**Product**
A bench-top digital microplate shaker that runs at up to 1500 rpm.

**Who needs it and why**
Small diagnostic and biology labs mix assays in several plates at once. Their present choice is a one-plate mixer or a large platform shaker that fills the bench.

**What it must do**
- Carry four SBS-footprint plates (127.76 x 85.48 mm, ±0.25; 14.35 mm high) of up to 200 g each.
- Move every well round the same 3 mm circle, within 0.3 mm.
- Hold the set speed within 2% through timed, unattended runs.
- Run 44 mm deep-well plates at up to 1000 rpm.
- Take each plate by hand, without tools, with 20 N at most.
- Stay put on a smooth, dry bench, empty or full.
- Be read and set by a gloved user who is standing.
- Last 10,000 running hours.

**Limits**
- Size without plates: 320 x 320 x 140 mm. Mass: 6.5 kg.
- Mains: 100 to 240 V through an IEC 60320 C14 inlet. Touchable metal bonded to earth within 0.1 ohm.
- Room at 5 to 40 °C, wiped with 70% ethanol. One spilled plate, about 30 ml, must not reach live parts.

**Business**
- 1,000 a year.
- Selling price about €950, so parts and labour must stay under €280.
- The maker is a small instrument builder with a sheet-metal shop. All special tooling together may cost €15,000. Two people assemble, with hand tools.

The designer's answer:

**What 1500 rpm does to a plate**

At 1500 rpm the tray circles at 157 rad/s. On a 1.5 mm radius that is 157² x 0.0015 = 37 m/s², or 3.8 g. A 200 g plate pulls sideways with 7.4 N and weighs only 2 N, so a grippy mat alone would need a friction coefficient of 3.8. The plates must be held. I size the drive for 1 kg of plates, which leaves some reserve over the 800 g asked.

Four plates in a row, long sides together, are 342 mm wide and break the 320 mm limit. Two by two fits. The tray is 268 x 184 mm inside, which leaves a cross-shaped gap of about 12.5 mm between the plates, and the holding device can live there.

Clamps at each place would mean four mechanisms to buy and fit, and the €280 speaks against that. Instead I stretch one endless garter spring round four posts in the middle of the tray. Each plate's inner corner bows one side of the spring by 15.4 mm and is pushed into its own corner of the tray, against two lips. The loop is 137.5 mm long when free, 185 on the posts and about 197 with one plate in. At 0.11 N/mm and 2 N of initial tension that gives 8.5 N. The push is 2 x 8.5 x sin 42.7° = 11.5 N, or 8.1 N against each lip. With all four plates in, the tension is 12.3 N and the last plate takes about 18 N to load. A stiffer spring would hold more but soon pass the 20 N limit. The tray's corners are open, so a finger can tip a plate out.

**One crank, four rubber mounts**

The tray must circle without turning. Three linked cranks would do that, but they need two more sets of bearings, with centres that match closely, and that costs money and fitting time. I use one crank in the middle and a bonded rubber mount near each corner. The mounts carry the weight, shear by the orbit's radius and resist rotation.

At 14 N/mm each, 121 mm from the centre, they give 4 x 14,000 x 0.121² = 820 N m/rad. Tray and 1 kg of plates have about 0.016 kg m², so yaw resonance is near 2,200 rpm, safely above 1500. The price is a steady pull on the crank: 4 x 14 x 1.6 = 90 N at low speed.

The motor stands upright under the tray and drives the crank directly. A belt would lower the stack, but the tray's lips end at 121.5 mm, under the 140 allowed, so it would only add pulleys and a second shaft. The motor is a NEMA 23 brushless type with Hall sensors: 10,000 hours rules out brushes, and the sensors close the speed loop. Its shaft is 8 mm. The 90 N acts 28.5 mm above the motor's face and bends the round shaft with about 50 MPa. A 6 mm shaft would bend about three times as far, and bending comes straight off the orbit. I set the throw at 1.6 mm and expect frame, shaft and bearings to give back about 0.1.

The crank's bearing is a sealed 6002. The load travels round its outer ring, so that ring is pressed into the housing and held by a circlip. The inner ring slides on a 14.98 mm pin with 1.5 mm of float, so the tray's height never loads the motor endwise.

**Keeping it on the bench**

The empty tray with all that moves with it weighs about 0.8 kg. At a 1.5 mm radius the unbalance runs from 1,200 g mm empty to 2,700 with 1 kg. The eccentric's weight gives 2,040 g mm. What is left is 840 g mm empty, or 21 N, and 660 g mm full, or 16 N.

The rest falls to mass and feet. A 6 mm steel plate of 1.5 kg joins feet, mount pillars and motor bracket. Its side bars widen at the front, beside the driver board. The feet are 80 Shore A. I estimate 125 N/mm of sideways stiffness each, which puts the sway near 2,800 rpm empty. That raises the 21 N to about 29 N at the bench, against 56 x 0.6 = 34 N of friction. Soft feet would bring the resonance down to running speed.

**A housing without a mould**

A moulded housing would spend the tooling budget on one part. So the chassis is 1.2 mm steel, laser cut and bent into front, floor and rear wall. The cover is 2.5 mm aluminium with two shoulders rolled to a 17 mm outside radius. Angle lengths welded inside carry its nuts, so its top and sides show no screws. The front leans back 23° for a standing reader.

The tray is 2.5 mm 5052 aluminium, which bends without cracking, with four lips and black powder. Bracket and ballast are also laser cut. Eccentric, crank housing, pillars and posts are turned. Only knob, feet and the overlay's embossed keys need shaped tools; mat, dam, label and window need just steel-rule dies. Motor, supply, inlet, mounts, garter spring, display, switches and encoder are bought.

**Where a spill goes**

The cover needs a 50 mm hole for the crank and four 26 mm holes for the mounts. A 5 mm rubber dam rings the crank's hole. Liquid that enters at a mount falls to the floor, clear of the boards, and leaves by eight drains. The supply stands 6 mm up on the ballast, and a rubber boot covers the inlet's terminals. In front, a clear window backs the whole overlay, so only the knob's shaft passes through both. Inlet, supply, cover and drive frame each have an earth lead to one stud. The tray would meet earthed metal only through greased bearings, so a fine-stranded lead, about 90 mm long, joins it to the cover and loops flat in the 9 mm between them. The tray is kept free of powder where crank housing and mounts bolt on, so posts and screws share its earth. Tray and cover are also left bare under the lead's two lugs.

**Assembly**

Standoffs, nuts and stud go into the chassis, then the panel board. Ballast and feet follow, then inlet, pillars with their mounts, and supply. The motor, already on its bracket with the eccentric locked on, drops in from above. Earth leads and driver board come next, then the cover. The tray is built up on the bench with its bearing, earth lead, mat, posts and spring. It stands on edge while the lead's free end is bolted to the cover. Then it is lowered onto pin and mounts, and four screws are driven from above while a spanner holds each mount's cap. Window, overlay, knob, label and trims finish it.

**Check against the brief**

- Four plates held at 1500 rpm: not shown. A 200 g plate alone pulls with up to 7.7 N, or 8.0 N at 2% overspeed, against 8.1 N plus friction on the mat. A spring 5% weak would leave the rest to friction, so the spring's least pull must be specified and the mat's grip measured before release.
- Orbit of 3 ± 0.3 mm: I estimate 2.8 to 3.1 over speed and even loads; to be tested. Missed with two plates at one end: 0.4 x 37 x 0.07 / 820 x 120 = 0.15 mm of twist each way, and resonance adds nearly half, so the outer wells run about 3.4 mm. Instructions could ask for diagonal pairs, with a water-filled plate to make up an odd number, but the brief has no such rule. This stays open: the mounts must be stiffer or stand farther out, unless the buyer agrees to the rule.
- Speed within 2%, timed runs: to be tested.
- Deep-well plates at 1000 rpm: the pull is up to 1.73 g, and a plate with its centre 22 mm up tips at 42.7/22 = 1.9 g. Thin, so to be tested. There is no hold-down; if a plate lifts, the tray must get one.
- Loading force: not shown. I work out about 18 N for the fourth plate against 20 N, so the bought spring may pull a tenth harder at most, and the coil's friction round the posts isn't counted. The push has to be measured, and the posts may need rollers.
- Staying put: to be tested empty, missed full. The counterweight turns about 30 mm below the load, so a full tray also rocks the feet. Above about 0.75 kg I expect the lightest foot to need more friction than 0.6, and four plates reach 0.8 kg. This is the weakest point. The ballast must gain weight by all four feet, since each goes light in turn; how much is to be worked out. The 0.8 kg left under the mass limit adds only 2 N a foot, so the feet may also have to stand farther apart.
- Reading and setting with gloves: 14.5 mm keys, a 26 mm knob and an 82 x 25 mm display opening; to be tested with users.
- 10,000 hours: to be tested. The mounts' rubber sees 900 million shear cycles.
- Size: met, 276 x 281 x 122 mm over the moving tray and the rocker switch, against 320 x 320 x 140.
- Mass: met as drawn, 5.7 kg; the added ballast must keep it within 6.5 kg.
- Mains and inlet: met by the bought supply, rated 100 to 240 V, and C14 inlet. Earth bond: to be tested on housing and tray. From tray to inlet there is about 0.4 m of 1 mm² copper at 0.02 ohm a metre, 0.4 x 0.02 = 0.008 ohm, which leaves most of the 0.1 ohm for the joints. The life of the tray's lead over 900 million turns has to be tested too.
- Temperature and ethanol: to be tested on adhesives and rubber.
- Spill: to be tested. The mount holes stay open, so the floor will get wet.
- Cost and tooling: not costed. A priced parts list and tool quotes must be set against the €280 and €15,000, and a trial build timed to see if two people with hand tools can make 1,000 a year. Direct drive, one crank, one spring for four plates and a sheet-metal housing keep cost and tooling down.

The model below doesn't have the heavier ballast yet, and must not be released without it, nor while the orbit's miss is open.

design.py (build123d, millimetres) builds the pieces and their assembly, and ends with product, the parts list, where each made piece names the folder of its shop programs. Its other words: bodies: what moves as one, the first standing still; joins: how the copies of a body hold; joints: a tree, each at 0 in the pose drawn; after: joints that move first; holds_by: the pair that keeps a setting, or hand, or load; loose: taken away before the rest moves; stops: copies that meet at the end of a range; loops: pins that close a linkage; followers: pushed along until they touch; springs: their two ends; cables: drawn only; order: each copy with the way it comes from, and how far; show: about six seconds of the product at work; flexes: a piece that bends as the hinge; in_place: wound, tied or threaded where it sits; carries: the load of its use; yearly: how many are made in a year; spec: the ratings, loads, sizes and flows of such a product; turn: leaves its place by turning; tolerances: datums, sizes and fits that matter, by piece. Part 1 of 2:

FILE: design.py
from math import acos, asin, cos, degrees, radians, sin, sqrt, tan

from build123d import *

UP = (Align.CENTER, Align.CENTER, Align.MIN)
DOWN = (Align.CENTER, Align.CENTER, Align.MAX)
CLEAR_3, CLEAR_4, CLEAR_5 = 3.4, 4.5, 5.5
CLINCH_3, CLINCH_4 = 4.2, 5.4
AXIS = [(0, 0)]
SINK_4, SINK_3 = 7.5, 5.6  # heads of DIN 965 screws

# Cover
WIDTH, COVER_T, SHOULDER_R = 270, 2.5, 17
COVER_Z, TOP_Z, BROW_Y, TAIL_Y = 10, 95, -124, 122
SLOPE, NOSE_R, TAIL_R = 23, 11, 4
MOUNT_HOLE = 26
CRANK_HOLE, DAM_BORE, DAM_W, DAM_H = 50, 100, 5, 5  # a dam keeps spills from the crank's hole
INSIDE_X, INSIDE_Z = WIDTH / 2 - COVER_T, TOP_Z - COVER_T
LUG, LUG_T, LUG_END, LUG_HOLE = 15, 2, 10, 8  # lugs and rails are lengths of one angle
RAIL_Y, RAIL_SCREWS, STUD_HOLE = -12.5, (-72.5, 72.5), 4
TRIM_Y, TRIM_LONG, TRIM_HIGH, TRIM_RAKE, TRIM_W, TRIM_T, TRIM_R = -16, 172, 27, 17, 6, 3, 10
LABEL, LABEL_Y, FILM = (214, 19), -111.5, 0.254  # 10 mil film

# Chassis
CHASSIS_T, CHASSIS_R, CHIN_R, SEAM = 1.2, 1.2, 10, 0.5
BASE_Z, REAR_Y, SETBACK = 12, 119.5, 3.5
FLOOR_Z, CHASSIS_X, CHASSIS_Z = BASE_Z + CHASSIS_T, INSIDE_X - SEAM, INSIDE_Z - SEAM
FLANGE = 14
RELIEF_X, RELIEF_W, RELIEF_DEEP, EAR_R = 113, 1.5, 4, 15.5
PANEL_Z, TOP_SCREWS, SIDE_SCREW_Z = 60, (-95, 0, 95), 50
SINK_HOLE = 6
FLOOR_SCREWS = [(side * (INSIDE_X - LUG_HOLE), RAIL_Y + y) for side in (-1, 1) for y in RAIL_SCREWS]
REAR_SCREWS = [(x, INSIDE_Z - LUG_HOLE) for x in TOP_SCREWS] + [(side * (INSIDE_X - LUG_HOLE), SIDE_SCREW_Z) for side in (-1, 1)]


def brow(z):
    """The y of the cover's sloping front edge at height z."""
    return BROW_Y - (TOP_Z - z) * tan(radians(SLOPE))


PANEL = Plane((0, brow(PANEL_Z) + SETBACK, PANEL_Z), (1, 0, 0), (0, -cos(radians(SLOPE)), sin(radians(SLOPE))))
REAR = Plane((0, REAR_Y, 0), (-1, 0, 0), (0, 1, 0))
PANEL_TOP = (CHASSIS_Z - PANEL_Z) / cos(radians(SLOPE))

# Controls, across and up the front panel
OVERLAY, OVERLAY_R = (231, 49), 11
DISPLAY_X, DISPLAY, PANE_LAP, PANE_T = -40, (82, 25), 3, 0.5
KEYS = [(x, y) for y in (10, -10) for x in (24, 47.5)]
KEY_D, KEY_H, KEY_DRAFT, KEY_TRAVEL = 14.5, 0.6, 0.4, 0.25
SWITCH_H, KEY_HOLE = 11, 10.5  # the plunger ends 0.1 under the key's dome
LAMPS, LAMP_D = [(24, 0), (43.3, 0), (51.7, 0)], 3
KNOB_AT, KNOB_D, KNOB_H, KNOB_WALL, KNOB_GAP, KNOB_TRAVEL = (82.5, 1), 26, 12, 2, 2, 0.5
DISH_D, DISH_DEEP = 21, 0.7
KNOB_ANGLE = -50
KNOB_CEILING = 9.5
STEM_D, STEM_FLAT, STEM_HOLE = 6, 1.5, 8  # D-shaft of an 11 mm encoder
SOCKET_D, SOCKET_DEEP, SOCKET_SLIT = 9, 5.5, 1  # a slit hub that a spring ring closes on the shaft
RING_BORE, RING_T, RING_H = 8.85, 0.4, 3  # sprung open from a bore of 8.4
STEM_Z, DOME_D, DOME_T, DOME_RISE = 3, 10, 0.05, KNOB_TRAVEL  # the encoder's shaft stands on a snap dome
DETENTS, STAR_D, STAR_Z, STAR_T = 20, 7, 3.5, 2  # a star wheel on that shaft
BALL_D, BALL_AT, BALL_ANGLE = 1.5, (4.05, 0, 4.25), 45  # a sprung ball in the encoder's corner clicks over it
BALL_COIL, BALL_SPRING, CLICK_WIRE = 1.5, 2.5, 0.25  # its spring, across and long as fitted; the rocker's are of the same wire
BALL_NEST = sqrt((BALL_D / 2) ** 2 - (BALL_COIL / 2 - CLICK_WIRE) ** 2)  # the ball nests in the spring's end
DOME_Z, BALL_SEAT = STEM_Z - DOME_RISE - DOME_T, Rot(0, 0, BALL_ANGLE) * Pos(BALL_AT) * Rot(0, 90, 0)
PANE_CUT = (DISPLAY[0] + 2 * PANE_LAP, DISPLAY[1] + 2 * PANE_LAP)

# Boards and supply
BOARD_T, BOARD_HOLE, STANDOFF = 1.6, 3.2, 10
PANEL_BOARD = (196, 48)
PANEL_POSTS = [(x, y) for x in (-92, 10, 66) for y in (-18.5, 18.5)]
DRIVER_AT, DRIVER_BOARD = (0, -68), (80, 56)
DRIVER_POSTS = [(x, y) for x in (-35, 35) for y in (-23, 23)]
DRIVER_PLUGS = {"supply": (20, 20), "phases": (0, 20), "sensors": (-20, 21), "link": (0, -22)}
PANEL_PLUG = (-22, -19)
SUPPLY_AT, SUPPLY, SUPPLY_SCREWS = (-12, 75), (99, 82, 30), [(-27.5, 0), (27.5, 0)]
TERMINALS = [(SUPPLY[0] / 2 - 6, y, 16) for y in (10, 0, -10, -20, -30)]  # live, neutral, earth, minus, plus
EARTH_AT, EARTH_LUG_T, EARTH_WASHER_T, EARTH_NUT_H = (57, 66), 0.8, 0.5, 3.2
FRAME_EARTH_AT, CLIP_AT, TIE_AT = (92, 16), (76, 0), (43, 80, 44)
TOP_EARTH_AT, TRAY_EARTH_AT = (70, -28), (70, 28)  # the tray's earth lead loops flat between these studs

# Inlet, seen from behind
INLET_X, INLET_Z, INLET_CUT, INLET_SCREWS = 86, 50, (47.5, 27.5), [(0, -20), (0, 20)]
ROCKER_X, ROCKER_SWING, SOCKET_X, INLET_FLANGE, INLET_EAR, INLET_DEEP = -15, 24, 14.5, 3, 2.2, 20
ROCKER_R, ROCKER_BACK = 7.6, 3.5
ROCKER_POLES, CHAMBER, ROCKER_STEM = (-2.8, 2.8), (4.6, 12.4, 13), (4.2, 9)  # each pole has a chamber, and a hollow stem on the rocker
PLUNGER_D, PLUNGER_COIL, PLUNGER_SPRING = 2.5, 2.4, 5.5  # a sprung plunger in each stem rides over its contact blade
BLADE_W, BLADE_ARM, BLADE_T, BLADE_TIP = 3, 6, 0.5, 15
BLADE_RISE = BLADE_ARM * tan(radians(BLADE_TIP))
PLUNGER_REACH = ((CHAMBER[2] - BLADE_RISE - BLADE_T) * cos(radians(BLADE_TIP)) - PLUNGER_D / 2) / cos(radians(ROCKER_SWING / 2 + BLADE_TIP))
ROCKER_STOP = ROCKER_R * sin(asin(ROCKER_BACK / ROCKER_R) + radians(ROCKER_SWING / 2))  # its back lands on the wall between the chambers
INLET_TABS, TAB = (-15, -5, 15), (0.8, 4.8, 7)  # live, neutral, earth
FLAG_LONG, FLAG_DROP, BOOT_WALL, BOOT_GRIP, BOOT_DEEP = 11, 10, 1.6, 0.75, 35  # the leads leave downward, under a boot that sheds drips
INLET_BODY = (INLET_CUT[0] - SEAM, INLET_CUT[1] - SEAM)

# Feet
FOOT_D, FOOT_RIM, WASHER_T = 36, 2, 0.8
FOOT_NECK, FOOT_WEB, FOOT_BORE = 26, 7, 11  # 80 Shore A: the laden shaker sways at 2600 rpm, far above top speed
SPACER_D, SPACER_H = 6, 6  # the screw tightens on it, with the rubber squeezed by a seventh
LEG_X, MOUNT_Y = 100, 68
FEET = [(side * LEG_X, y) for side in (-1, 1) for y in (-108, 96)]
MOUNTS = [(side * LEG_X, end * MOUNT_Y) for side in (-1, 1) for end in (-1, 1)]
DRAIN_D, DRAINS = 4, [(x + dx, y) for x, y in MOUNTS for dx in (-14, 14)]  # for what drips down the mounts

# Tray
TRAY_INSIDE = (268, 184)  # four SBS plates, 127.76 x 85.48, each sprung into a corner
TRAY_Z, TRAY_T, TRAY_R, TRAY_H = 104, 2.5, 2.5, 17.5
NOTCH, NOTCH_R, LIP_R = 13, 7, 2
MAT_T, MAT_GAP, MAT_BEVEL = TRAY_R, 0.25, 1.25  # its bevelled edge lies on the lips' bends, and its top clears them
SEAT_WASHER, MAT_GRIP = 10, 0.25  # a washer brings each screw's head flush with the mat, which closes tightly round it
POST_R, POST_D, POST_HEAD, POST_H, POST_NECK = 28.5, 9, 4.5, 11, 4
POST_COLLAR, POST_THREAD = 7, 8
HUB_SCREW_R = 40
TRAY_X, TRAY_Y = (inside / 2 + TRAY_T for inside in TRAY_INSIDE)
DECK_Z = TRAY_Z + TRAY_T
DIAMOND = [(1, 0), (0, 1), (-1, 0), (0, -1)]
POSTS = [(POST_R * x, POST_R * y) for x, y in DIAMOND]
HUB_SCREWS = [(HUB_SCREW_R * x, HUB_SCREW_R * y) for x, y in DIAMOND]
SPRING_D, SPRING_WIRE, SPRING_Z = 3.6, 0.55, DECK_Z + (MAT_T + POST_H - POST_HEAD) / 2
SPRING_COILS = 250
SPRING_FREE = SPRING_COILS * SPRING_WIRE
SPAN_LONG, BIGHT_TRAVEL = 19, (-1, 13)  # two straight spans lead from the posts to the bight round a plate's corner

# The user's SBS plate, sprung into the front right corner
PLATE, PLATE_H, PLATE_R, PLATE_FLANGE, PLATE_LEDGE, PLATE_SKIRT = (127.76, 85.48), 14.35, 3.18, 2.41, 2, 1.5
WELLS, WELL_PITCH, WELL_D, WELL_DEEP = (12, 8), 9, 6.8, 11
PLATE_TILT, PLATE_SLANT, PLATE_WAY, PLATE_PUSH = 15, 7, 130, 16  # it comes in tilted, down a slant over the lips, pushes the spring aside and is laid flat
PLATE_AT = ((TRAY_INSIDE[0] - PLATE[0]) / 2, (PLATE[1] - TRAY_INSIDE[1]) / 2)
INNER_CORNER, OUTER_CORNER = ((PLATE_AT[0] + end * (PLATE[0] / 2 - PLATE_R), PLATE_AT[1] - end * (PLATE[1] / 2 - PLATE_R)) for end in (-1, 1))

# Drive
THROW, LEAD_IN = 1.6, 0.5  # bracket, shaft and bearings give 0.1 to the mounts' pull, which leaves an orbit of 3
BALLAST_T, BALLAST_BAR, BALLAST_WAIST, BALLAST_R = 6, 20, 62, 8
BALLAST_WING = 64  # the bars are this wide beside the driver board: their weight keeps the front feet down under the rated load
BALLAST_Z, TONGUE = FLOOR_Z + BALLAST_T, (72, 90)  # the tongue lifts the supply off the floor
MOTOR, MOTOR_LONG, MOTOR_Z, MOTOR_BOLTS, PILOT_D = 57, 45, 69, 47.14, 38.1  # NEMA 23
MOTOR_FLANGE, MOTOR_HOLE = 5, 5
MOTOR_SCREWS, PILOT_HOLE = [(x * MOTOR_BOLTS / 2, y * MOTOR_BOLTS / 2) for x in (-1, 1) for y in (-1, 1)], 38.5
SHAFT_D, SHAFT_LONG, SHAFT_FLAT, SET_SCREW, SHAFT_DRILL = 8, 25, 3.5, 8, 7.8  # on two 608 bearings, for 105 N from the mounts and the weight
BRACKET_T, BRACKET_R, BRACKET_X, BRACKET_FOOT = 2.5, 2.5, 38, 22
BRACKET_SCREWS = [(side * (BRACKET_X + BRACKET_FOOT - 7), y) for side in (-1, 1) for y in (-20, 20)]
BALLAST_TAPS = [*FEET, *BRACKET_SCREWS, FRAME_EARTH_AT]
WEIGHT_Z, WEIGHT_T, WEIGHT_R, HUB_R, COLLAR_D = 75.5, 11, 35.5, 12, 21.5
BORE_DEEP = MOTOR_Z + SHAFT_LONG - WEIGHT_Z  # the shaft's end bears on the bore's floor and sets the eccentric's height
JOURNAL_D, SEAT_D, END_FLOAT = 14.98, 31.98, 1.5  # the inner ring floats on the journal; the outer ring is pressed into an N7 seat
BEARING_BORE, BEARING_D, BEARING_W, BEARING_Z = 15, 32, 9, 93  # 6002, sealed on both sides
CLIP_T, GROOVE_D, GROOVE_W = 1.2, 33.7, 1.3  # DIN 472, bore 32
HOUSING_D, HOUSING_T, BOSS_D, BOSS_Z, SHOULDER_D = 92, 6, 42, 88.5, 28
MOUNT_D, MOUNT_H, MOUNT_END, MOUNT_STUD, MOUNT_THREAD = 18, 25, 4.5, 10, 6  # a spanner holds each hexagon end while its screw is tightened
MOUNT_BOSS, MOUNT_BOSS_H = 7, 7
PILLAR_D, PILLAR_H = 16, TRAY_Z - MOUNT_H - BALLAST_Z
PILLAR_TAPS = [(5, 0.8, 12, 15), (4, 0.7, 12, 15)]  # below and above: thread, pitch, tapped and drilled depth


def folded(points, radii, thickness):
    """The section of a bent sheet, from the corners of its middle line and the inside radii."""
    with BuildSketch(mode=Mode.PRIVATE) as section:
        with BuildLine():
            FilletPolyline(*points, radius=[r + thickness / 2 for r in radii])
        trace(line_width=thickness)
    return section.sketch


def make_chassis():
    half = CHASSIS_T / 2
    front = lambda z: (brow(z) + SETBACK + half / cos(radians(SLOPE)), z)
    top, low, rear = CHASSIS_Z - half, BASE_Z + half, REAR_Y - half
    wall = [(rear, low), (rear, CHASSIS_Z)]
    with BuildPart() as chassis:
        with BuildSketch(Plane.YZ):
            add(folded([(front(top)[0] + FLANGE, top), front(top), front(low), *wall], [CHASSIS_R, CHIN_R, CHASSIS_R], CHASSIS_T))
        extrude(amount=RELIEF_X - RELIEF_W / 2, both=True)
        with BuildSketch(Plane.YZ.offset(RELIEF_X - RELIEF_W / 2), Plane.YZ.offset(-CHASSIS_X)):
            add(folded([front(CHASSIS_Z - half * sin(radians(SLOPE))), front(low), *wall], [CHIN_R, CHASSIS_R], CHASSIS_T))
        extrude(amount=CHASSIS_X - RELIEF_X + RELIEF_W / 2)
        ears = [e for e in chassis.edges() if abs(abs(e.center().X) - CHASSIS_X) < 0.01 and e.center().Z > CHASSIS_Z - 1]
        fillet(ears, EAR_R)
        with BuildSketch(PANEL):
            with Locations((-RELIEF_X, PANEL_TOP), (RELIEF_X, PANEL_TOP)):
                SlotOverall(2 * RELIEF_DEEP, RELIEF_W, rotation=90)
        extrude(amount=-CHASSIS_T, mode=Mode.SUBTRACT)
        for plane, cuts in ((PANEL, panel_cuts()), (REAR, rear_cuts()), (Plane.XY.offset(FLOOR_Z), floor_cuts())):
            with BuildSketch(plane):
                add(cuts)
            extrude(amount=-CHASSIS_T, mode=Mode.SUBTRACT)
        with Locations(REAR), Locations(*REAR_SCREWS):
            CounterSinkHole(SINK_HOLE / 2, SINK_4 / 2, CHASSIS_T, 90)
    return chassis.part


def holes(*groups):
    """Circles from pairs of a diameter and its places."""
    with BuildSketch(mode=Mode.PRIVATE) as circles:
        for d, places in groups:
            with Locations(*places):
                Circle(d / 2)
    return circles.sketch


def shifted(places, by):
    return [(x + by[0], y + by[1]) for x, y in places]


def panel_cuts():
    with BuildSketch(mode=Mode.PRIVATE) as cuts:
        add(holes((KEY_HOLE, KEYS), (LAMP_D + 1, LAMPS), (STEM_HOLE, [KNOB_AT]), (CLINCH_3, PANEL_POSTS)))
        with Locations((DISPLAY_X, 0)):
            RectangleRounded(*PANE_CUT, 1)
    return cuts.sketch


def rear_cuts():
    with BuildSketch(mode=Mode.PRIVATE) as cuts:
        add(holes((SINK_HOLE, REAR_SCREWS), (CLINCH_3, shifted(INLET_SCREWS, (-INLET_X, INLET_Z)))))
        with Locations((-INLET_X, INLET_Z)):
            RectangleRounded(*INLET_CUT, 1)
    return cuts.sketch


def floor_cuts():
    return holes((CLEAR_4, FEET + FLOOR_SCREWS), (CLEAR_5, MOUNTS), (CLINCH_3, shifted(DRIVER_POSTS, DRIVER_AT)),
                 (CLEAR_3, shifted(SUPPLY_SCREWS, SUPPLY_AT)), (STUD_HOLE, [EARTH_AT]), (DRAIN_D, DRAINS))


def make_cover():
    x, z = INSIDE_X + COVER_T / 2, INSIDE_Z + COVER_T / 2
    with BuildLine(Plane.XZ.offset(-WIDTH)) as middle:
        FilletPolyline((-x, 0), (-x, z), (x, z), (x, 0), radius=SHOULDER_R - COVER_T / 2)
    with BuildPart() as envelope:
        with BuildSketch(Plane.YZ) as side:
            Polygon((brow(COVER_Z), COVER_Z), (TAIL_Y, COVER_Z), (TAIL_Y, TOP_Z), (BROW_Y, TOP_Z), align=None)
            fillet(side.vertices().sort_by(Axis.X)[0], NOSE_R)
            fillet(side.vertices().group_by(Axis.Y)[0].sort_by(Axis.X)[-1], TAIL_R)
        extrude(amount=WIDTH, both=True)
    with BuildPart() as cover:
        for edge in middle.edges():
            thicken(Face.extrude(edge, (0, -2 * WIDTH, 0)) & envelope.part, COVER_T / 2, both=True)
        with BuildSketch(Plane.XY.offset(TOP_Z)):
            add(cover_cuts())
        extrude(amount=-COVER_T, mode=Mode.SUBTRACT)
    return cover.part


def cover_cuts():
    return holes((MOUNT_HOLE, MOUNTS), (CRANK_HOLE, AXIS), (STUD_HOLE, [TOP_EARTH_AT]))


def angle_bar(nuts, studs=()):
    """A length of stock angle, with holes at these places along it."""
    with BuildPart() as bar:
        with BuildSketch(Plane.YZ):
            Polygon((0, 0), (LUG, 0), (LUG, LUG_T), (LUG_T, LUG_T), (LUG_T, LUG), (0, LUG), align=None)
        extrude(amount=max(nuts) + LUG_END, both=True)
        for d, places in ((CLINCH_4, nuts), (STUD_HOLE, studs)):
            for x in places:
                with Locations((x, LUG_HOLE, LUG_T)):
                    Hole(d / 2)
    return bar.part


def make_cover_lug():
    return angle_bar([0])


def make_top_rail():
    return angle_bar(TOP_SCREWS)


def make_floor_rail():  # the right one takes the cover's earth stud
    return angle_bar(RAIL_SCREWS, [0])


def make_spill_dam():
    return tube(DAM_BORE + 2 * DAM_W, DAM_BORE, DAM_H)


def make_side_trim():
    half, lean = TRIM_LONG / 2, TRIM_RAKE / TRIM_HIGH
    with BuildPart() as trim:
        with BuildSketch() as arch:
            with BuildLine():
                top = TRIM_HIGH - TRIM_W / 2
                FilletPolyline((-half - TRIM_W * lean, -TRIM_W), (-half + top * lean, top), (half - top * lean, top), (half + TRIM_W * lean, -TRIM_W), radius=TRIM_R)
            trace(line_width=TRIM_W)
            split(bisect_by=Plane.ZX)
        extrude(amount=TRIM_T)
    return trim.part


def make_warning_label():
    with BuildPart() as label:
        with BuildSketch():
            RectangleRounded(*LABEL, 2)
        extrude(amount=FILM)
    return label.part


def overlay_outline():
    with BuildSketch(mode=Mode.PRIVATE) as outline:
        RectangleRounded(*OVERLAY, OVERLAY_R)
        with Locations((DISPLAY_X, 0)):
            RectangleRounded(*DISPLAY, 1, mode=Mode.SUBTRACT)
        add(holes((LAMP_D, LAMPS), (STEM_HOLE, [KNOB_AT])), mode=Mode.SUBTRACT)
    return outline.sketch


def key_domes(d):
    with BuildPart(mode=Mode.PRIVATE) as domes:
        with Locations(*KEYS):
            Cone(d / 2, d / 2 - KEY_DRAFT, KEY_H, align=UP)
    return domes.part


def make_overlay():
    with BuildPart() as overlay:
        extrude(overlay_outline(), FILM)
        add(key_domes(KEY_D).moved(Pos(0, 0, FILM)))
        add(key_domes(KEY_D - 2 * FILM), mode=Mode.SUBTRACT)
    return overlay.part


def make_window():  # the clear backing of the whole overlay: it lies on the panel, and seals display and lamps
    with BuildPart() as window:
        with BuildSketch():
            RectangleRounded(*OVERLAY, OVERLAY_R)
            add(holes((KEY_HOLE, KEYS), (STEM_HOLE, [KNOB_AT])), mode=Mode.SUBTRACT)
        extrude(amount=PANE_T)
    return window.part


def d_section(d, flat):
    with BuildSketch(mode=Mode.PRIVATE) as section:
        Circle(d / 2)
        split(bisect_by=Plane.XZ.offset(flat), keep=Keep.BOTTOM)
    return section.sketch


def knob_blank():
    with BuildPart() as blank:
        with BuildSketch():
            Circle(KNOB_D / 2)
        extrude(amount=KNOB_H, taper=2)
        fillet(blank.edges().sort_by(Axis.Z)[-1], 1.8)
        with BuildSketch(Plane.XZ):  # dished face
            with BuildLine():
                TangentArc((0, KNOB_H - DISH_DEEP), (DISH_D / 2, KNOB_H), tangent=(1, 0))
                Polyline((DISH_D / 2, KNOB_H), (0, KNOB_H), (0, KNOB_H - DISH_DEEP))
            make_face()
        revolve(axis=Axis.Z, mode=Mode.SUBTRACT)
        with Locations((0, -KNOB_D / 2 + 2, KNOB_H)):  # index mark
            Box(0.8, 4, 0.5, align=DOWN, mode=Mode.SUBTRACT)
    return blank.part


def make_knob():
    ceiling = KNOB_CEILING
    with BuildPart() as knob:
        add(knob_blank())
        with BuildSketch():
            Circle(KNOB_D / 2 - KNOB_WALL)
        extrude(amount=ceiling, taper=2, mode=Mode.SUBTRACT)
        with BuildSketch(Plane.XY.offset(ceiling)):
            add(d_section(SOCKET_D, STEM_FLAT + (SOCKET_D - STEM_D) / 2))
            fillet(vertices(), 1)
        extrude(amount=-SOCKET_DEEP, taper=1)
        fillet(knob.edges().filter_by_position(Axis.Z, ceiling - 0.01, ceiling + 0.01), 0.5)
        extrude(d_section(STEM_D - 0.1, STEM_FLAT - 0.05), ceiling, mode=Mode.SUBTRACT)
        with BuildSketch(Plane.XY.offset(ceiling - 0.5)):
            Rectangle(SOCKET_D + 2, SOCKET_SLIT)
        extrude(amount=-SOCKET_DEEP, taper=-1, mode=Mode.SUBTRACT)
    return knob.part


def foot_section():
    rim = FOOT_D / 2 - FOOT_RIM
    with BuildSketch(Plane.XZ, mode=Mode.PRIVATE) as section:
        with BuildLine():
            Polyline((rim, 0), (FOOT_BORE / 2 + 0.3, 0), (FOOT_BORE / 2, BASE_Z - FOOT_WEB), (SPACER_D / 2, BASE_Z - FOOT_WEB), (SPACER_D / 2, BASE_Z),
                     (FOOT_NECK / 2, BASE_Z), (FOOT_NECK / 2 + 0.5, BASE_Z / 2), (rim, 2 * FOOT_RIM))
            ThreePointArc((rim, 2 * FOOT_RIM), (FOOT_D / 2, FOOT_RIM), (rim, 0))
        make_face()
    return section.sketch


def make_foot():
    with BuildPart() as foot:
        revolve(foot_section(), Axis.Z)
    return foot.part


def ballast_cuts():
    drains = [(x, y) for x, y in DRAINS if abs(x) < LEG_X and y < 0]  # those under the wings
    return holes((CLEAR_5, MOUNTS + drains), (CLEAR_4, shifted(SUPPLY_SCREWS, SUPPLY_AT)))


def make_ballast():
    front, rear = FEET[0][1] - BALLAST_BAR / 2, FEET[1][1] + BALLAST_BAR / 2
    with BuildPart() as ballast:
        with BuildSketch() as plan:
            Rectangle(2 * LEG_X, BALLAST_WAIST)
            with Locations((-LEG_X, (front + rear) / 2), (LEG_X, (front + rear) / 2)):
                Rectangle(BALLAST_BAR, rear - front)
            with Locations((0, front / 2)), GridLocations(2 * LEG_X + BALLAST_BAR - BALLAST_WING, 0, 2, 1):
                Rectangle(BALLAST_WING, -front)
            with Locations((SUPPLY_AT[0], TONGUE[1] / 2)):
                Rectangle(*TONGUE)
            fillet(plan.vertices(), BALLAST_R)
            add(holes((4, BALLAST_TAPS)) + ballast_cuts(), mode=Mode.SUBTRACT)
        extrude(amount=BALLAST_T)
    return ballast.part


def make_pillar():
    with BuildPart() as pillar:
        Cylinder(PILLAR_D / 2, PILLAR_H, align=UP)
        chamfer(pillar.edges().filter_by(GeomType.CIRCLE), 0.5)
        for end, (d, pitch, tapped, drilled) in zip((Rot(180, 0, 0), Pos(0, 0, PILLAR_H)), PILLAR_TAPS):
            with Locations(end):
                CounterBoreHole((d - pitch) / 2, d / 2, tapped, drilled)
    return pillar.part


def make_motor_bracket():
    half = BRACKET_T / 2
    x, toe, top = BRACKET_X - half, BRACKET_X + BRACKET_FOOT, MOTOR_Z - BALLAST_Z + half
    with BuildPart() as bracket:
        with BuildSketch(Plane.XZ):
            add(folded([(-toe, half), (-x, half), (-x, top), (x, top), (x, half), (toe, half)], [BRACKET_R] * 4, BRACKET_T))
        extrude(amount=BALLAST_WAIST / 2, both=True)
        extrude(holes((CLEAR_4, BRACKET_SCREWS), (CLINCH_4, MOTOR_SCREWS), (PILOT_HOLE, AXIS)), MOTOR_Z, mode=Mode.SUBTRACT)
    return bracket.part


def make_eccentric():  # its origin lies on the journal's axis
    lean = asin(HUB_R / WEIGHT_R)
    touch = HUB_R * sin(lean), -HUB_R * cos(lean)
    with BuildPart() as eccentric:
        with BuildSketch():
            with BuildLine():
                CenterArc((0, 0), WEIGHT_R, 0, 180)
                Line((WEIGHT_R, 0), touch)
                ThreePointArc(touch, (0, -HUB_R), (-touch[0], touch[1]))
                Line((-touch[0], touch[1]), (-WEIGHT_R, 0))
            make_face()
        extrude(amount=WEIGHT_T)
        Cylinder(COLLAR_D / 2, BEARING_Z - END_FLOAT - WEIGHT_Z, align=UP)
        Cylinder(JOURNAL_D / 2, BEARING_Z + BEARING_W - WEIGHT_Z, align=UP)
        chamfer(eccentric.edges().sort_by(Axis.Z)[-1], LEAD_IN)
        with Locations(Pos(0, THROW) * Rot(180, 0, 0)):
            CounterSinkHole(SHAFT_D / 2, SHAFT_D / 2 + LEAD_IN, BORE_DEEP - LEAD_IN, 90)
            Hole(SHAFT_DRILL / 2, BORE_DEEP)
        with Locations(Plane.XZ.offset(HUB_R)), Locations((0, WEIGHT_T / 2)):
            Cylinder(4 / 2, HUB_R + THROW, align=DOWN, mode=Mode.SUBTRACT)
    return eccentric.part


def make_crank_housing():
    seat = BEARING_Z - TRAY_Z
    with BuildPart() as housing:
        Cylinder(HOUSING_D / 2, HOUSING_T, align=DOWN)
        Cylinder(BOSS_D / 2, TRAY_Z - BOSS_Z, align=DOWN)
        Hole(SHOULDER_D / 2)
        with Locations((0, 0, seat + BEARING_W)):
            Cylinder(SEAT_D / 2, TRAY_Z - BOSS_Z, align=DOWN, mode=Mode.SUBTRACT)
        chamfer(housing.edges().group_by(Axis.Z)[0].sort_by(SortBy.RADIUS)[0], LEAD_IN)
        with Locations((0, 0, seat)):
            Cylinder(GROOVE_D / 2, GROOVE_W, align=DOWN, mode=Mode.SUBTRACT)
        with Locations(*POSTS, *HUB_SCREWS):
            Hole(4 / 2)
    return housing.part


def make_tray():
    half = TRAY_T / 2
    with BuildPart() as tray:
        for plane, span, run in ((Plane.XZ, TRAY_X - half, TRAY_Y), (Plane.YZ, TRAY_Y - half, TRAY_X)):
            with BuildSketch(plane):
                add(folded([(-span, TRAY_H), (-span, half), (span, half), (span, TRAY_H)], [TRAY_R] * 2, TRAY_T))
            extrude(amount=run - NOTCH, both=True)
        fillet(tray.edges().filter_by(Axis.Z).group_by(Axis.Z)[0], NOTCH_R)
        fillet(tray.edges().group_by(Axis.Z)[-1].filter_by(lambda e: e.length < 2 * TRAY_T), LIP_R)
        with Locations(*MOUNTS, *HUB_SCREWS, *POSTS):
            Hole(CLEAR_4 / 2)
        with Locations(TRAY_EARTH_AT):
            Hole(STUD_HOLE / 2)
    return tray.part


def make_mat():  # the matt floor runs up to the lips and carries each plate's skirt all round
    with BuildPart() as mat:
        Box(*(inside - 2 * MAT_GAP for inside in TRAY_INSIDE), MAT_T, align=UP)
        chamfer(mat.edges().group_by(Axis.Z)[0], MAT_BEVEL)
        with BuildSketch():
            with GridLocations(2 * TRAY_X, 2 * TRAY_Y, 2, 2):
                RectangleRounded(2 * NOTCH, 2 * NOTCH, NOTCH_R)
            add(holes((SEAT_WASHER - MAT_GRIP, MOUNTS + HUB_SCREWS), (POST_COLLAR - MAT_GRIP, POSTS)))
        extrude(amount=MAT_T, mode=Mode.SUBTRACT)
    return mat.part


def make_post():
    with BuildPart() as post:
        with Locations((0, 0, POST_H)):
            Cylinder(POST_D / 2, POST_HEAD, align=DOWN)
        chamfer(post.edges().sort_by(Axis.Z)[-1], 0.5)
        Cylinder(POST_NECK / 2, POST_H, align=UP)
        Cylinder(POST_COLLAR / 2, MAT_T, align=UP)
        Cylinder(4 / 2, POST_THREAD, align=DOWN)
    return post.part


def tube(outside, bore, long, z=0):
    with BuildPart() as ring:
        with BuildSketch(Plane.XY.offset(z)):
            Circle(outside / 2)
            Circle(bore / 2, mode=Mode.SUBTRACT)
        extrude(amount=long)
    return ring.part


def spring_path():
    """The endless coil's middle line: a run and a turn for each post's neck, and last for the plate's corner."""
    rounds = [*[(Vector(post), (POST_NECK + SPRING_D) / 2) for post in POSTS], (Vector(INNER_CORNER), -PLATE_R - SPRING_D / 2)]
    runs = []
    for (a, ra), (b, rb) in zip(rounds[-1:] + rounds, rounds):
        side = (b - a).normalized().rotate(Axis.Z, -degrees(acos((ra - rb) / (b - a).length)))
        runs.append(Edge.make_line(a + side * ra, b + side * rb))
    return [edge for run, after in zip(runs, runs[1:] + runs) for edge in (run, Edge.make_tangent_arc(run @ 1, run % 1, after @ 0))]


def coil_along(path):
    with BuildPart() as spring:
        with BuildSketch(Plane(path @ 0, z_dir=path % 0)):
            Circle(SPRING_D / 2)
            Circle(SPRING_D / 2 - SPRING_WIRE, mode=Mode.SUBTRACT)
        sweep(path=path)
    return spring.part


def coil(outside, wire_d, long):
    return tube(outside, outside - 2 * wire_d, long)


def make_plate_spring():
    path = Wire(spring_path()[:-1])
    return coil_along(path.trim(SPAN_LONG / path.length, 1 - SPAN_LONG / path.length))


def make_sbs_plate():  # ANSI/SLAS 1 to 4, 96 wells
    with BuildPart() as plate:
        with BuildSketch():
            RectangleRounded(*PLATE, PLATE_R)
        extrude(amount=PLATE_FLANGE)
        with BuildSketch() as body:
            RectangleRounded(*(side - 2 * PLATE_LEDGE for side in PLATE), PLATE_R - PLATE_LEDGE)
        extrude(amount=PLATE_H)
        extrude(body.sketch, PLATE_SKIRT, mode=Mode.SUBTRACT)
        with Locations((0, 0, PLATE_H)), GridLocations(WELL_PITCH, WELL_PITCH, *WELLS):
            Hole(WELL_D / 2, WELL_DEEP)
    return plate.part


def board(size, *groups):
    with BuildPart() as laminate:
        with BuildSketch():
            Rectangle(*size)
            add(holes(*groups), mode=Mode.SUBTRACT)
        extrude(amount=BOARD_T)
    return laminate.part


def make_panel_board():
    return board(PANEL_BOARD, (BOARD_HOLE, PANEL_POSTS), (2.6, shifted([(0, -5.6), (0, 5.6)], KNOB_AT)))


def make_driver_board():
    return board(DRIVER_BOARD, (BOARD_HOLE, DRIVER_POSTS))


# Bought parts
def screw(d, long, head, high=None):
    """Cross-recessed: a pan head of that height, or else countersunk."""
    with BuildPart() as bolt:
        Cylinder(d / 2, long, align=DOWN)
        if high:
            Cylinder(head / 2, high, align=UP)
            fillet(bolt.edges().sort_by(Axis.Z)[-1], high / 2)
        else:
            Cone(d / 2, head / 2, (head - d) / 2, align=DOWN)
        with BuildSketch(Plane.XY.offset(high or 0)):
            Rectangle(d, d / 4)
            Rectangle(d / 4, d)
        extrude(amount=-d / 3, mode=Mode.SUBTRACT)
    return bolt.part


def cap_screw(d, long, head):
    with BuildPart() as bolt:
        Cylinder(d / 2, long, align=DOWN)
        Cylinder(head / 2, d, align=UP)
        with BuildSketch(Plane.XY.offset(d)):
            RegularPolygon(0.4 * d, 6, major_radius=False)
        extrude(amount=-d / 2, mode=Mode.SUBTRACT)
    return bolt.part


def rod(d, long, z=0):
    with BuildPart() as pin:
        with Locations((0, 0, z)):
            Cylinder(d / 2, long, align=UP)
    return pin.part


def clinch_nut(d, shank, body, high):
    with BuildPart() as nut:
        Cylinder(body / 2, high, align=UP)
        Cylinder(shank / 2, 0.9, align=DOWN)
        Hole(d / 2)
    return nut.part


def hexagon(flats, high):
    with BuildPart(mode=Mode.PRIVATE) as prism:
        with BuildSketch():
            RegularPolygon(flats / 2, 6, major_radius=False)
        extrude(amount=high)
    return prism.part


def make_earth_nut():
    with BuildPart() as nut:
        add(hexagon(7, EARTH_NUT_H))
        Hole(4 / 2)
    return nut.part


def make_seat_washer():
    with BuildPart() as washer:
        Cylinder(SEAT_WASHER / 2, MAT_T, align=DOWN)
        CounterSinkHole(CLEAR_4 / 2, SINK_4 / 2, MAT_T, 90)
    return washer.part


def make_earth_lug():
    with BuildPart() as lug:
        Cylinder(4, EARTH_LUG_T, align=UP)
        with Locations((0, -8)):
            Box(4, 12, EARTH_LUG_T, align=UP)
        with Locations((0, -11)):
            Box(4, 6, 3.5, align=UP)
        Hole(4.3 / 2)
    return lug.part


def make_cable_clip():
    with BuildPart() as clip:
        Box(14, 14, 1.5, align=UP)
        Box(9, 6, 7, align=UP)
        with Locations((0, 0, 4)):
            Box(6, 6, 3, mode=Mode.SUBTRACT)
    return clip.part


def make_cable_tie():
    with BuildPart() as tie:
        with BuildSketch():
            SlotOverall(7, 4.5)
            with Locations((0, 3.5)):
                Rectangle(4, 3)
            SlotOverall(5, 2.5, mode=Mode.SUBTRACT)
        extrude(amount=1.25, both=True)
    return tie.part


def split_ring(outside, bore, long, gap):
    with BuildPart() as ring:
        add(tube(outside, bore, long))
        with Locations((outside / 2, 0)):
            Box(outside, gap, long, align=UP, mode=Mode.SUBTRACT)
    return ring.part


def make_motor():
    with BuildPart() as motor:
        Cylinder(MOTOR / 2, MOTOR_LONG, align=DOWN)
        with BuildSketch():
            RectangleRounded(MOTOR, MOTOR, 4)
        extrude(amount=-MOTOR_FLANGE)
        Cylinder(PILOT_D / 2, 1.6, align=UP)
        with Locations(*MOTOR_SCREWS):
            Hole(MOTOR_HOLE / 2)
        with Locations((0, 0, 2)):
            Hole(SHAFT_D / 2 + 0.05, 32)
    return motor.part


def make_motor_shaft():
    with BuildPart() as shaft:
        add(rod(SHAFT_D, 35, -30))
        extrude(d_section(SHAFT_D, SHAFT_FLAT), SHAFT_LONG)
        chamfer(shaft.edges().group_by(Axis.Z)[-1], 0.3)
    return shaft.part


def make_mount_base():
    with BuildPart() as base:
        add(hexagon(MOUNT_D, MOUNT_END))
        Cylinder(MOUNT_BOSS / 2, MOUNT_BOSS_H, align=UP)
        Cylinder(4 / 2, MOUNT_STUD, align=DOWN)
    return base.part


def make_mount_cap():
    with BuildPart() as cap:
        add(Pos(0, 0, -MOUNT_END) * hexagon(MOUNT_D, MOUNT_END))
        Cylinder(MOUNT_BOSS / 2, MOUNT_BOSS_H, align=DOWN)
        Hole(4 / 2, MOUNT_THREAD)
    return cap.part


def make_mount_rubber():
    with BuildPart() as rubber:
        with BuildSketch(Plane.XY.offset(MOUNT_END)):
            Circle(MOUNT_D / 2)
        with BuildSketch(Plane((THROW, 0, MOUNT_H - MOUNT_END))):
            Circle(MOUNT_D / 2)
        loft()
        Cylinder(MOUNT_BOSS / 2, MOUNT_BOSS_H, align=UP, mode=Mode.SUBTRACT)
        with Locations((THROW, 0, MOUNT_H)):
            Hole(MOUNT_BOSS / 2, MOUNT_BOSS_H)
    return rubber.part


def make_display():
    with BuildPart() as display:
        Box(PANE_CUT[0] - 2, PANE_CUT[1] - 2, STANDOFF - CHASSIS_T - SEAM, align=UP)
    return display.part


def make_key_switch():
    with BuildPart() as body:
        Box(6, 6, 3.6, align=UP)
        with Locations((0, 0, 3.6)):
            Hole(3.6 / 2, 2 + KEY_TRAVEL)
    return body.part


def make_key_plunger():
    return rod(3.5, SWITCH_H - 1.6, 1.6)


def make_lamp():
    with BuildPart() as lamp:
        Cylinder(LAMP_D / 2, STANDOFF - 0.3, align=UP)
        fillet(lamp.edges().sort_by(Axis.Z)[-1], 1)
        Cylinder(2, STANDOFF - 4, align=UP)
    return lamp.part


def make_encoder():
    with BuildPart() as body:
        Box(12, 12, 6.5, align=UP)
        Cylinder(7 / 2, 11.5, align=UP)
        with Locations((0, 0, 11.5)):
            Hole(STEM_D / 2 + 0.05, 8.5 + KNOB_TRAVEL)
        with Locations((0, 0, DOME_Z)):
            Cylinder(DOME_D / 2 + 0.1, STEM_Z - DOME_Z, align=UP, mode=Mode.SUBTRACT)
            Cylinder(STAR_D / 2 + 0.2, STAR_Z + STAR_T - DOME_Z, align=UP, mode=Mode.SUBTRACT)
        with Locations(BALL_SEAT * Pos(0, 0, BALL_NEST + BALL_SPRING)):
            Cylinder(BALL_D / 2 + 0.05, BALL_D + BALL_SPRING, align=DOWN, mode=Mode.SUBTRACT)
    return body.part


def make_encoder_dome():
    with BuildPart() as dome:
        with BuildSketch(Plane.XZ):
            with BuildLine():
                inner = TangentArc((0, DOME_RISE), (DOME_D / 2, 0), tangent=(1, 0))
                outer = TangentArc((0, DOME_RISE + DOME_T), (DOME_D / 2, DOME_T), tangent=(1, 0))
                Line(inner @ 0, outer @ 0)
                Line(inner @ 1, outer @ 1)
            make_face()
        revolve(axis=Axis.Z)
    return dome.part


def make_encoder_shaft():
    with BuildPart() as shaft:
        add(rod(STEM_D, 10.5, STEM_Z))
        with BuildSketch(Plane.XY.offset(STAR_Z)):
            Circle(STAR_D / 2)
            with PolarLocations(BALL_AT[0], DETENTS, BALL_ANGLE - KNOB_ANGLE):
                Circle(BALL_D / 2, mode=Mode.SUBTRACT)
        extrude(amount=STAR_T)
        with BuildSketch(Plane.XY.offset(STANDOFF)):
            add(d_section(STEM_D, STEM_FLAT))
        extrude(amount=KNOB_GAP + KNOB_CEILING)
    return shaft.part


def make_inlet():
    with BuildPart() as inlet:
        with BuildSketch() as flange:
            Polygon((0, -26), (29.5, -14), (29.5, 14), (0, 26), (-29.5, 14), (-29.5, -14), align=None)
            fillet(flange.vertices(), 2)
        extrude(amount=INLET_FLANGE)
        with BuildSketch(Plane.XY.offset(INLET_EAR)):  # the ears lie lower than the middle
            with Locations(*INLET_SCREWS):
                Rectangle(59, 12)
        extrude(amount=INLET_FLANGE, mode=Mode.SUBTRACT)
        with BuildSketch():
            RectangleRounded(*INLET_BODY, 1)
        extrude(amount=-INLET_DEEP)
        with Locations(*[(x, y, INLET_EAR) for x, y in INLET_SCREWS]):
            CounterSinkHole(CLEAR_3 / 2, SINK_3 / 2, INLET_EAR, 90)
        with BuildSketch(Plane((SOCKET_X, 0, INLET_FLANGE))) as mouth:  # IEC 60320 C14
            Rectangle(16, 24)
            chamfer(mouth.vertices().group_by(Axis.X)[-1], 5)
            fillet(mouth.vertices(), 1.5)
        extrude(amount=-17, mode=Mode.SUBTRACT)
        for x, y, long in ((-2, -7, 12), (-2, 7, 12), (2, 0, 15)):
            with Locations((SOCKET_X + x, y, INLET_FLANGE - 17)):
                Box(4, 2, long, align=UP)
        with BuildSketch(Plane.XY.offset(INLET_FLANGE)):  # seams of the fuse drawer and the switch
            for x, wide, high in ((0, 9, 24), (ROCKER_X, 15, 21)):
                with Locations((x, 0)):
                    Rectangle(wide, high)
                    Rectangle(wide - 1, high - 1, mode=Mode.SUBTRACT)
            with Locations((2.5, 0)):  # notch to prise the drawer out
                Rectangle(3, 7)
        extrude(amount=-1, mode=Mode.SUBTRACT)
        with Locations((ROCKER_X, 0, INLET_FLANGE)):
            Box(10.4, 16, ROCKER_STOP, align=DOWN, mode=Mode.SUBTRACT)
        with Locations(*[(ROCKER_X + x, 0, INLET_FLANGE - CHAMBER[2]) for x in ROCKER_POLES]):
            Box(*CHAMBER, align=UP, mode=Mode.SUBTRACT)
            Box(CHAMBER[0], BLADE_T, BLADE_RISE - 0.1, align=UP)  # the blade's fulcrum
        with Locations(*[(x, 0, -INLET_DEEP) for x in INLET_TABS]):
            Box(*TAB, align=DOWN)
    return inlet.part


def make_receptacle():
    with BuildPart() as flag:
        Box(3.6, 8, FLAG_LONG, align=DOWN)
        with Locations(Pos(0, 0, 2.5 - FLAG_LONG) * Rot(90, 0, 0)):
            Cylinder(2.3, FLAG_DROP, align=UP)
        Box(TAB[0] - 0.04, *TAB[1:], align=DOWN, mode=Mode.SUBTRACT)
    return flag.part


def make_inlet_boot():
    with BuildPart() as boot:
        with BuildSketch(Plane.XY.offset(-BOOT_DEEP)):
            RectangleRounded(*(side + 2 * (BOOT_WALL - BOOT_GRIP) for side in INLET_BODY), 0.5 + BOOT_WALL)
        extrude(amount=BOOT_DEEP - CHASSIS_T - SEAM)
        offset(amount=-BOOT_WALL, openings=boot.faces().sort_by(Axis.Z)[-1])
        with Locations((0, -INLET_BODY[1] / 2, 2.5 - FLAG_LONG - INLET_DEEP)):
            Box(36, 4 * BOOT_WALL, 4, mode=Mode.SUBTRACT)
    return boot.part

def make_rocker():
    with BuildPart() as rocker:
        with BuildSketch(Plane.YZ):
            Circle(ROCKER_R)
            Polygon((-9, 3), (0, 2), (9, 3), (9, 9), (-9, 9), align=None, mode=Mode.SUBTRACT)
            split(bisect_by=Plane.XZ.offset(ROCKER_BACK), keep=Keep.BOTTOM)
        extrude(amount=5.1, both=True)
        with Locations(*[(x, 0) for x in ROCKER_POLES]):
            Cylinder(ROCKER_STEM[0] / 2, ROCKER_STEM[1], align=DOWN)
            Cylinder(PLUNGER_D / 2 + 0.05, ROCKER_STEM[1], align=DOWN, mode=Mode.SUBTRACT)
    return rocker.part


def make_rocker_plunger():
    with BuildPart() as plunger:
        Cylinder(PLUNGER_D / 2, PLUNGER_REACH - PLUNGER_SPRING, align=UP)
        Sphere(PLUNGER_D / 2)
    return plunger.part


def make_contact_blade():
    half = BLADE_T / 2
    with BuildPart() as blade:
        with BuildSketch(Plane.YZ):
            add(folded([(-BLADE_ARM, half), (0, half + BLADE_RISE), (BLADE_ARM, half)], [BLADE_T], BLADE_T))
        extrude(amount=BLADE_W / 2, both=True)
    return blade.part


def make_power_supply():
    with BuildPart() as supply:
        Box(*SUPPLY, align=UP)
        with Locations((SUPPLY[0] / 2, 0, 14)):
            Box(24, SUPPLY[1], SUPPLY[2], align=UP, mode=Mode.SUBTRACT)
        with Locations(*TERMINALS):
            Cylinder(3, 2, align=DOWN)
        with Locations(*SUPPLY_SCREWS):
            Cylinder(3 / 2, 6, align=UP, mode=Mode.SUBTRACT)
    return supply.part


# Places
TRAY, CRANK = Pos(THROW, 0, 0), Rot(0, 0, 90)
FRONT, BACK = PANEL.location, REAR.location
ON_BOARD = FRONT * Pos(0, 0, -STANDOFF)
INLET = BACK * Pos(-INLET_X, INLET_Z)
DRIVER = Pos(*DRIVER_AT, BASE_Z + STANDOFF)
KNOB_TURN, ENCODER = Rot(0, 0, KNOB_ANGLE), ON_BOARD * Pos(*KNOB_AT)
DETENT = ENCODER * BALL_SEAT
ROCKER = INLET * Pos(ROCKER_X, 0, INLET_FLANGE) * Rot(ROCKER_SWING / 2, 0, 0)
ON_MAT, ON_POSTS, BIGHT = TRAY * Pos(0, 0, DECK_Z + MAT_T), TRAY * Pos(0, 0, SPRING_Z), spring_path()[-1]
SPANS = [ON_POSTS * Plane(BIGHT @ end, z_dir=BIGHT % end * way).location for end, way in ((0, -1), (1, 1))]
EARTHS = [Pos(*EARTH_AT, FLOOR_Z + k * (EARTH_LUG_T + EARTH_WASHER_T + EARTH_NUT_H)) * Rot(0, 0, turn)
          for k, turn in enumerate((180, -60, 60, 0))]  # each under a nut of its own: the leads of inlet, supply, cover and drive frame
WALL_Y = REAR_Y - CHASSIS_T
TOP_RAIL = Plane((0, WALL_Y, INSIDE_Z), (-1, 0, 0), (0, -1, 0)).location
LUGS = [Plane((side * INSIDE_X, WALL_Y, SIDE_SCREW_Z), (0, 0, side), (0, -1, 0)).location for side in (-1, 1)]
RAILS = [Pos(side * INSIDE_X, RAIL_Y, FLOOR_Z) * Rot(0, 0, 90 * side) for side in (-1, 1)]
LUG_NUTS = [place * Pos(x, LUG_HOLE, LUG_T) for places, xs in (([TOP_RAIL], TOP_SCREWS), (LUGS, [0]), (RAILS, RAIL_SCREWS)) for place in places for x in xs]
COVER_EARTH = RAILS[1] * Pos(0, LUG_HOLE, LUG_T) * Rot(0, 0, 90)
FRAME_EARTH = Pos(*FRAME_EARTH_AT, BALLAST_Z) * Rot(0, 0, 180)
TOP_EARTH = Pos(*TOP_EARTH_AT, TOP_Z) * Rot(0, 0, 90)
TRAY_EARTH = TRAY * Pos(*TRAY_EARTH_AT, TRAY_Z) * Rot(180, 0, 0) * Rot(0, 0, 90)
EARTH_LUGS = [*EARTHS, COVER_EARTH, FRAME_EARTH, TOP_EARTH, TRAY_EARTH]


def at(places, z, part, frame=Location()):
    return [frame * Pos(x, y, z) * part for x, y in places]


def under(places, z, part, frame=Location()):
    return [frame * Pos(x, y, z) * Rot(180, 0, 0) * part for x, y in places]


if __name__ == "__main__":
    pan_4, lug, rail, trim, nut_4 = screw(4, 6, 8, 3.1), make_cover_lug(), make_floor_rail(), make_side_trim(), clinch_nut(4, CLINCH_4, 7.9, 2)
    standoff, washer = tube(CLINCH_3, 3, STANDOFF), tube(9, 4.3, WASHER_T)
    assembly = Compound(children=[
        Location() * make_chassis(),  # Chassis-1
        Location() * make_cover(),  # Cover-1
        *[place * lug for place in LUGS],  # Cover lug
        TOP_RAIL * make_top_rail(),  # Top rail-1
        *[place * rail for place in RAILS],  # Floor rail
        *[place * nut_4 for place in LUG_NUTS],  # Lug nut
        Pos(0, 0, TOP_Z) * make_spill_dam(),  # Spill dam-1
        *at(REAR_SCREWS, 0, screw(4, 8, SINK_4), BACK),  # Rear screw
        *under(FLOOR_SCREWS, BASE_Z, pan_4),  # Floor screw
        *[Plane((side * WIDTH / 2, TRIM_Y, COVER_Z), (0, side, 0), (side, 0, 0)).location * trim for side in (1, -1)],  # Side trim
        Pos(0, LABEL_Y, TOP_Z) * make_warning_label(),  # Warning label-1
        *at(FEET, 0, make_foot()),  # Foot
        *under(FEET, BASE_Z, tube(SPACER_D, 4.2, SPACER_H)),  # Foot spacer
        *under(FEET, BASE_Z - SPACER_H, washer),  # Foot washer
        *under(FEET, BASE_Z - SPACER_H - WASHER_T, screw(4, 12, 8, 3.1)),  # Foot screw
        Pos(0, 0, FLOOR_Z) * make_ballast(),  # Ballast-1
        *at(MOUNTS, BALLAST_Z, make_pillar()),  # Pillar
        *under(MOUNTS, BASE_Z, screw(5, 16, 9.5, 3.7)),  # Pillar screw
        *at(MOUNTS, TRAY_Z - MOUNT_H, make_mount_base()),  # Mount base
        *at(MOUNTS, TRAY_Z - MOUNT_H, make_mount_rubber()),  # Mount rubber
        *at(MOUNTS, TRAY_Z, make_mount_cap(), TRAY),  # Mount cap
        Pos(0, 0, BALLAST_Z) * make_motor_bracket(),  # Motor bracket-1
        *at(BRACKET_SCREWS, BALLAST_Z + BRACKET_T, screw(4, 8, 8, 3.1)),  # Bracket screw
        Pos(0, 0, MOTOR_Z) * make_motor(),  # Motor-1
        CRANK * Pos(0, 0, MOTOR_Z) * make_motor_shaft(),  # Motor shaft-1
        *at(MOTOR_SCREWS, MOTOR_Z + BRACKET_T, nut_4),  # Motor nut
        *under(MOTOR_SCREWS, MOTOR_Z - MOTOR_FLANGE, washer),  # Motor washer
        *under(MOTOR_SCREWS, MOTOR_Z - MOTOR_FLANGE - WASHER_T, cap_screw(4, 10, 7)),  # Motor screw
        TRAY * CRANK * Pos(0, 0, WEIGHT_Z) * make_eccentric(),  # Eccentric-1
        CRANK * Pos(0, -SHAFT_FLAT - SET_SCREW, WEIGHT_Z + WEIGHT_T / 2) * Rot(90, 0, 0) * rod(4, SET_SCREW, -SET_SCREW),  # Set screw-1
        TRAY * Pos(0, 0, BEARING_Z) * tube(20.4, BEARING_BORE, BEARING_W),  # Inner ring-1
        TRAY * Pos(0, 0, BEARING_Z) * tube(BEARING_D, 20.6, BEARING_W),  # Outer ring-1
        TRAY * Pos(0, 0, BEARING_Z - CLIP_T) * split_ring(GROOVE_D, BEARING_D - 4.5, CLIP_T, 6),  # Circlip-1
        TRAY * Pos(0, 0, TRAY_Z) * make_crank_housing(),  # Crank housing-1
        TRAY * Pos(0, 0, TRAY_Z) * make_tray(),  # Tray-1
        TRAY * Pos(0, 0, DECK_Z) * make_mat(),  # Mat-1
        *at(HUB_SCREWS + MOUNTS, DECK_Z + MAT_T, make_seat_washer(), TRAY),  # Seat washer
        *at(HUB_SCREWS + MOUNTS, DECK_Z + MAT_T, screw(4, 10, SINK_4), TRAY),  # Tray screw
        *at(POSTS, DECK_Z, make_post(), TRAY),  # Post
        ON_POSTS * make_plate_spring(),  # Plate spring-1
        *[place * coil(SPRING_D, SPRING_WIRE, SPAN_LONG) for place in SPANS],  # Spring span
        ON_POSTS * coil_along(BIGHT),  # Spring bight-1
        ON_MAT * Pos(*PLATE_AT) * make_sbs_plate(),  # SBS plate-1
        FRONT * Pos(0, 0, PANE_T) * make_overlay(),  # Overlay-1
        FRONT * make_window(),  # Window-1
        FRONT * Pos(*KNOB_AT, KNOB_GAP) * KNOB_TURN * make_knob(),  # Knob-1
        FRONT * Pos(*KNOB_AT, KNOB_GAP + KNOB_CEILING - SOCKET_DEEP) * KNOB_TURN * split_ring(RING_BORE + 2 * RING_T, RING_BORE, RING_H, 1.5),  # Knob ring-1
        *under(PANEL_POSTS, 0, standoff, FRONT),  # Panel standoff
        ON_BOARD * Pos(0, 0, -BOARD_T) * make_panel_board(),  # Panel board-1
        *under(PANEL_POSTS, -BOARD_T, cap_screw(3, 6, 5.5), ON_BOARD),  # Panel screw
        ON_BOARD * Pos(DISPLAY_X, 0) * make_display(),  # Display-1
        *at(KEYS, 0, make_key_switch(), ON_BOARD),  # Key switch
        *at(KEYS, 0, make_key_plunger(), ON_BOARD),  # Key plunger
        *at(LAMPS, 0, make_lamp(), ON_BOARD),  # Lamp
        ENCODER * make_encoder(),  # Encoder-1
        ENCODER * KNOB_TURN * make_encoder_shaft(),  # Encoder shaft-1
        ENCODER * Pos(0, 0, DOME_Z) * make_encoder_dome(),  # Encoder dome-1
        DETENT * Sphere(BALL_D / 2),  # Detent ball-1
        DETENT * Pos(0, 0, BALL_NEST) * coil(BALL_COIL, CLICK_WIRE, BALL_SPRING),  # Detent spring-1
        *at(shifted(DRIVER_POSTS, DRIVER_AT), BASE_Z, standoff),  # Driver standoff
        DRIVER * make_driver_board(),  # Driver board-1
        *at(DRIVER_POSTS, BOARD_T, screw(3, 5, 5.6, 2.4), DRIVER),  # Driver screw
        Pos(*SUPPLY_AT, BALLAST_Z) * make_power_supply(),  # Power supply-1
        *under(shifted(SUPPLY_SCREWS, SUPPLY_AT), BASE_Z, screw(3, 12, 5.6, 2.4)),  # Supply screw
        INLET * make_inlet(),  # Inlet-1
        ROCKER * make_rocker(),  # Rocker-1
        *at([(x, 0) for x in ROCKER_POLES], -PLUNGER_SPRING, coil(PLUNGER_COIL, CLICK_WIRE, PLUNGER_SPRING), ROCKER),  # Rocker spring
        *at([(x, 0) for x in ROCKER_POLES], -PLUNGER_REACH, make_rocker_plunger(), ROCKER),  # Rocker plunger
        *at([(ROCKER_X + x, 0) for x in ROCKER_POLES], INLET_FLANGE - CHAMBER[2], make_contact_blade(), INLET),  # Contact blade
        *at(INLET_SCREWS, INLET_EAR, screw(3, 8, SINK_3), INLET),  # Inlet screw
        *under(INLET_SCREWS, -CHASSIS_T, clinch_nut(3, CLINCH_3, 6.3, 1.5), INLET),  # Inlet nut
        *at([(x, 0) for x in INLET_TABS], -INLET_DEEP, make_receptacle(), INLET),  # Receptacle
        INLET * make_inlet_boot(),  # Inlet boot-1
        Pos(*EARTH_AT, BASE_Z) * rod(4, 25),  # Earth stud-1
        RAILS[1] * Pos(0, LUG_HOLE) * rod(4, 10),  # Cover stud-1
        Pos(*TOP_EARTH_AT, INSIDE_Z) * rod(4, 10),  # Top stud-1
        TRAY * Pos(*TRAY_EARTH_AT, DECK_Z) * Rot(180, 0, 0) * rod(4, 10),  # Tray stud-1
        *[place * make_earth_lug() for place in EARTH_LUGS],  # Earth lug
        *[place * tube(8, 4.3, EARTH_WASHER_T, EARTH_LUG_T) for place in EARTH_LUGS],  # Earth washer
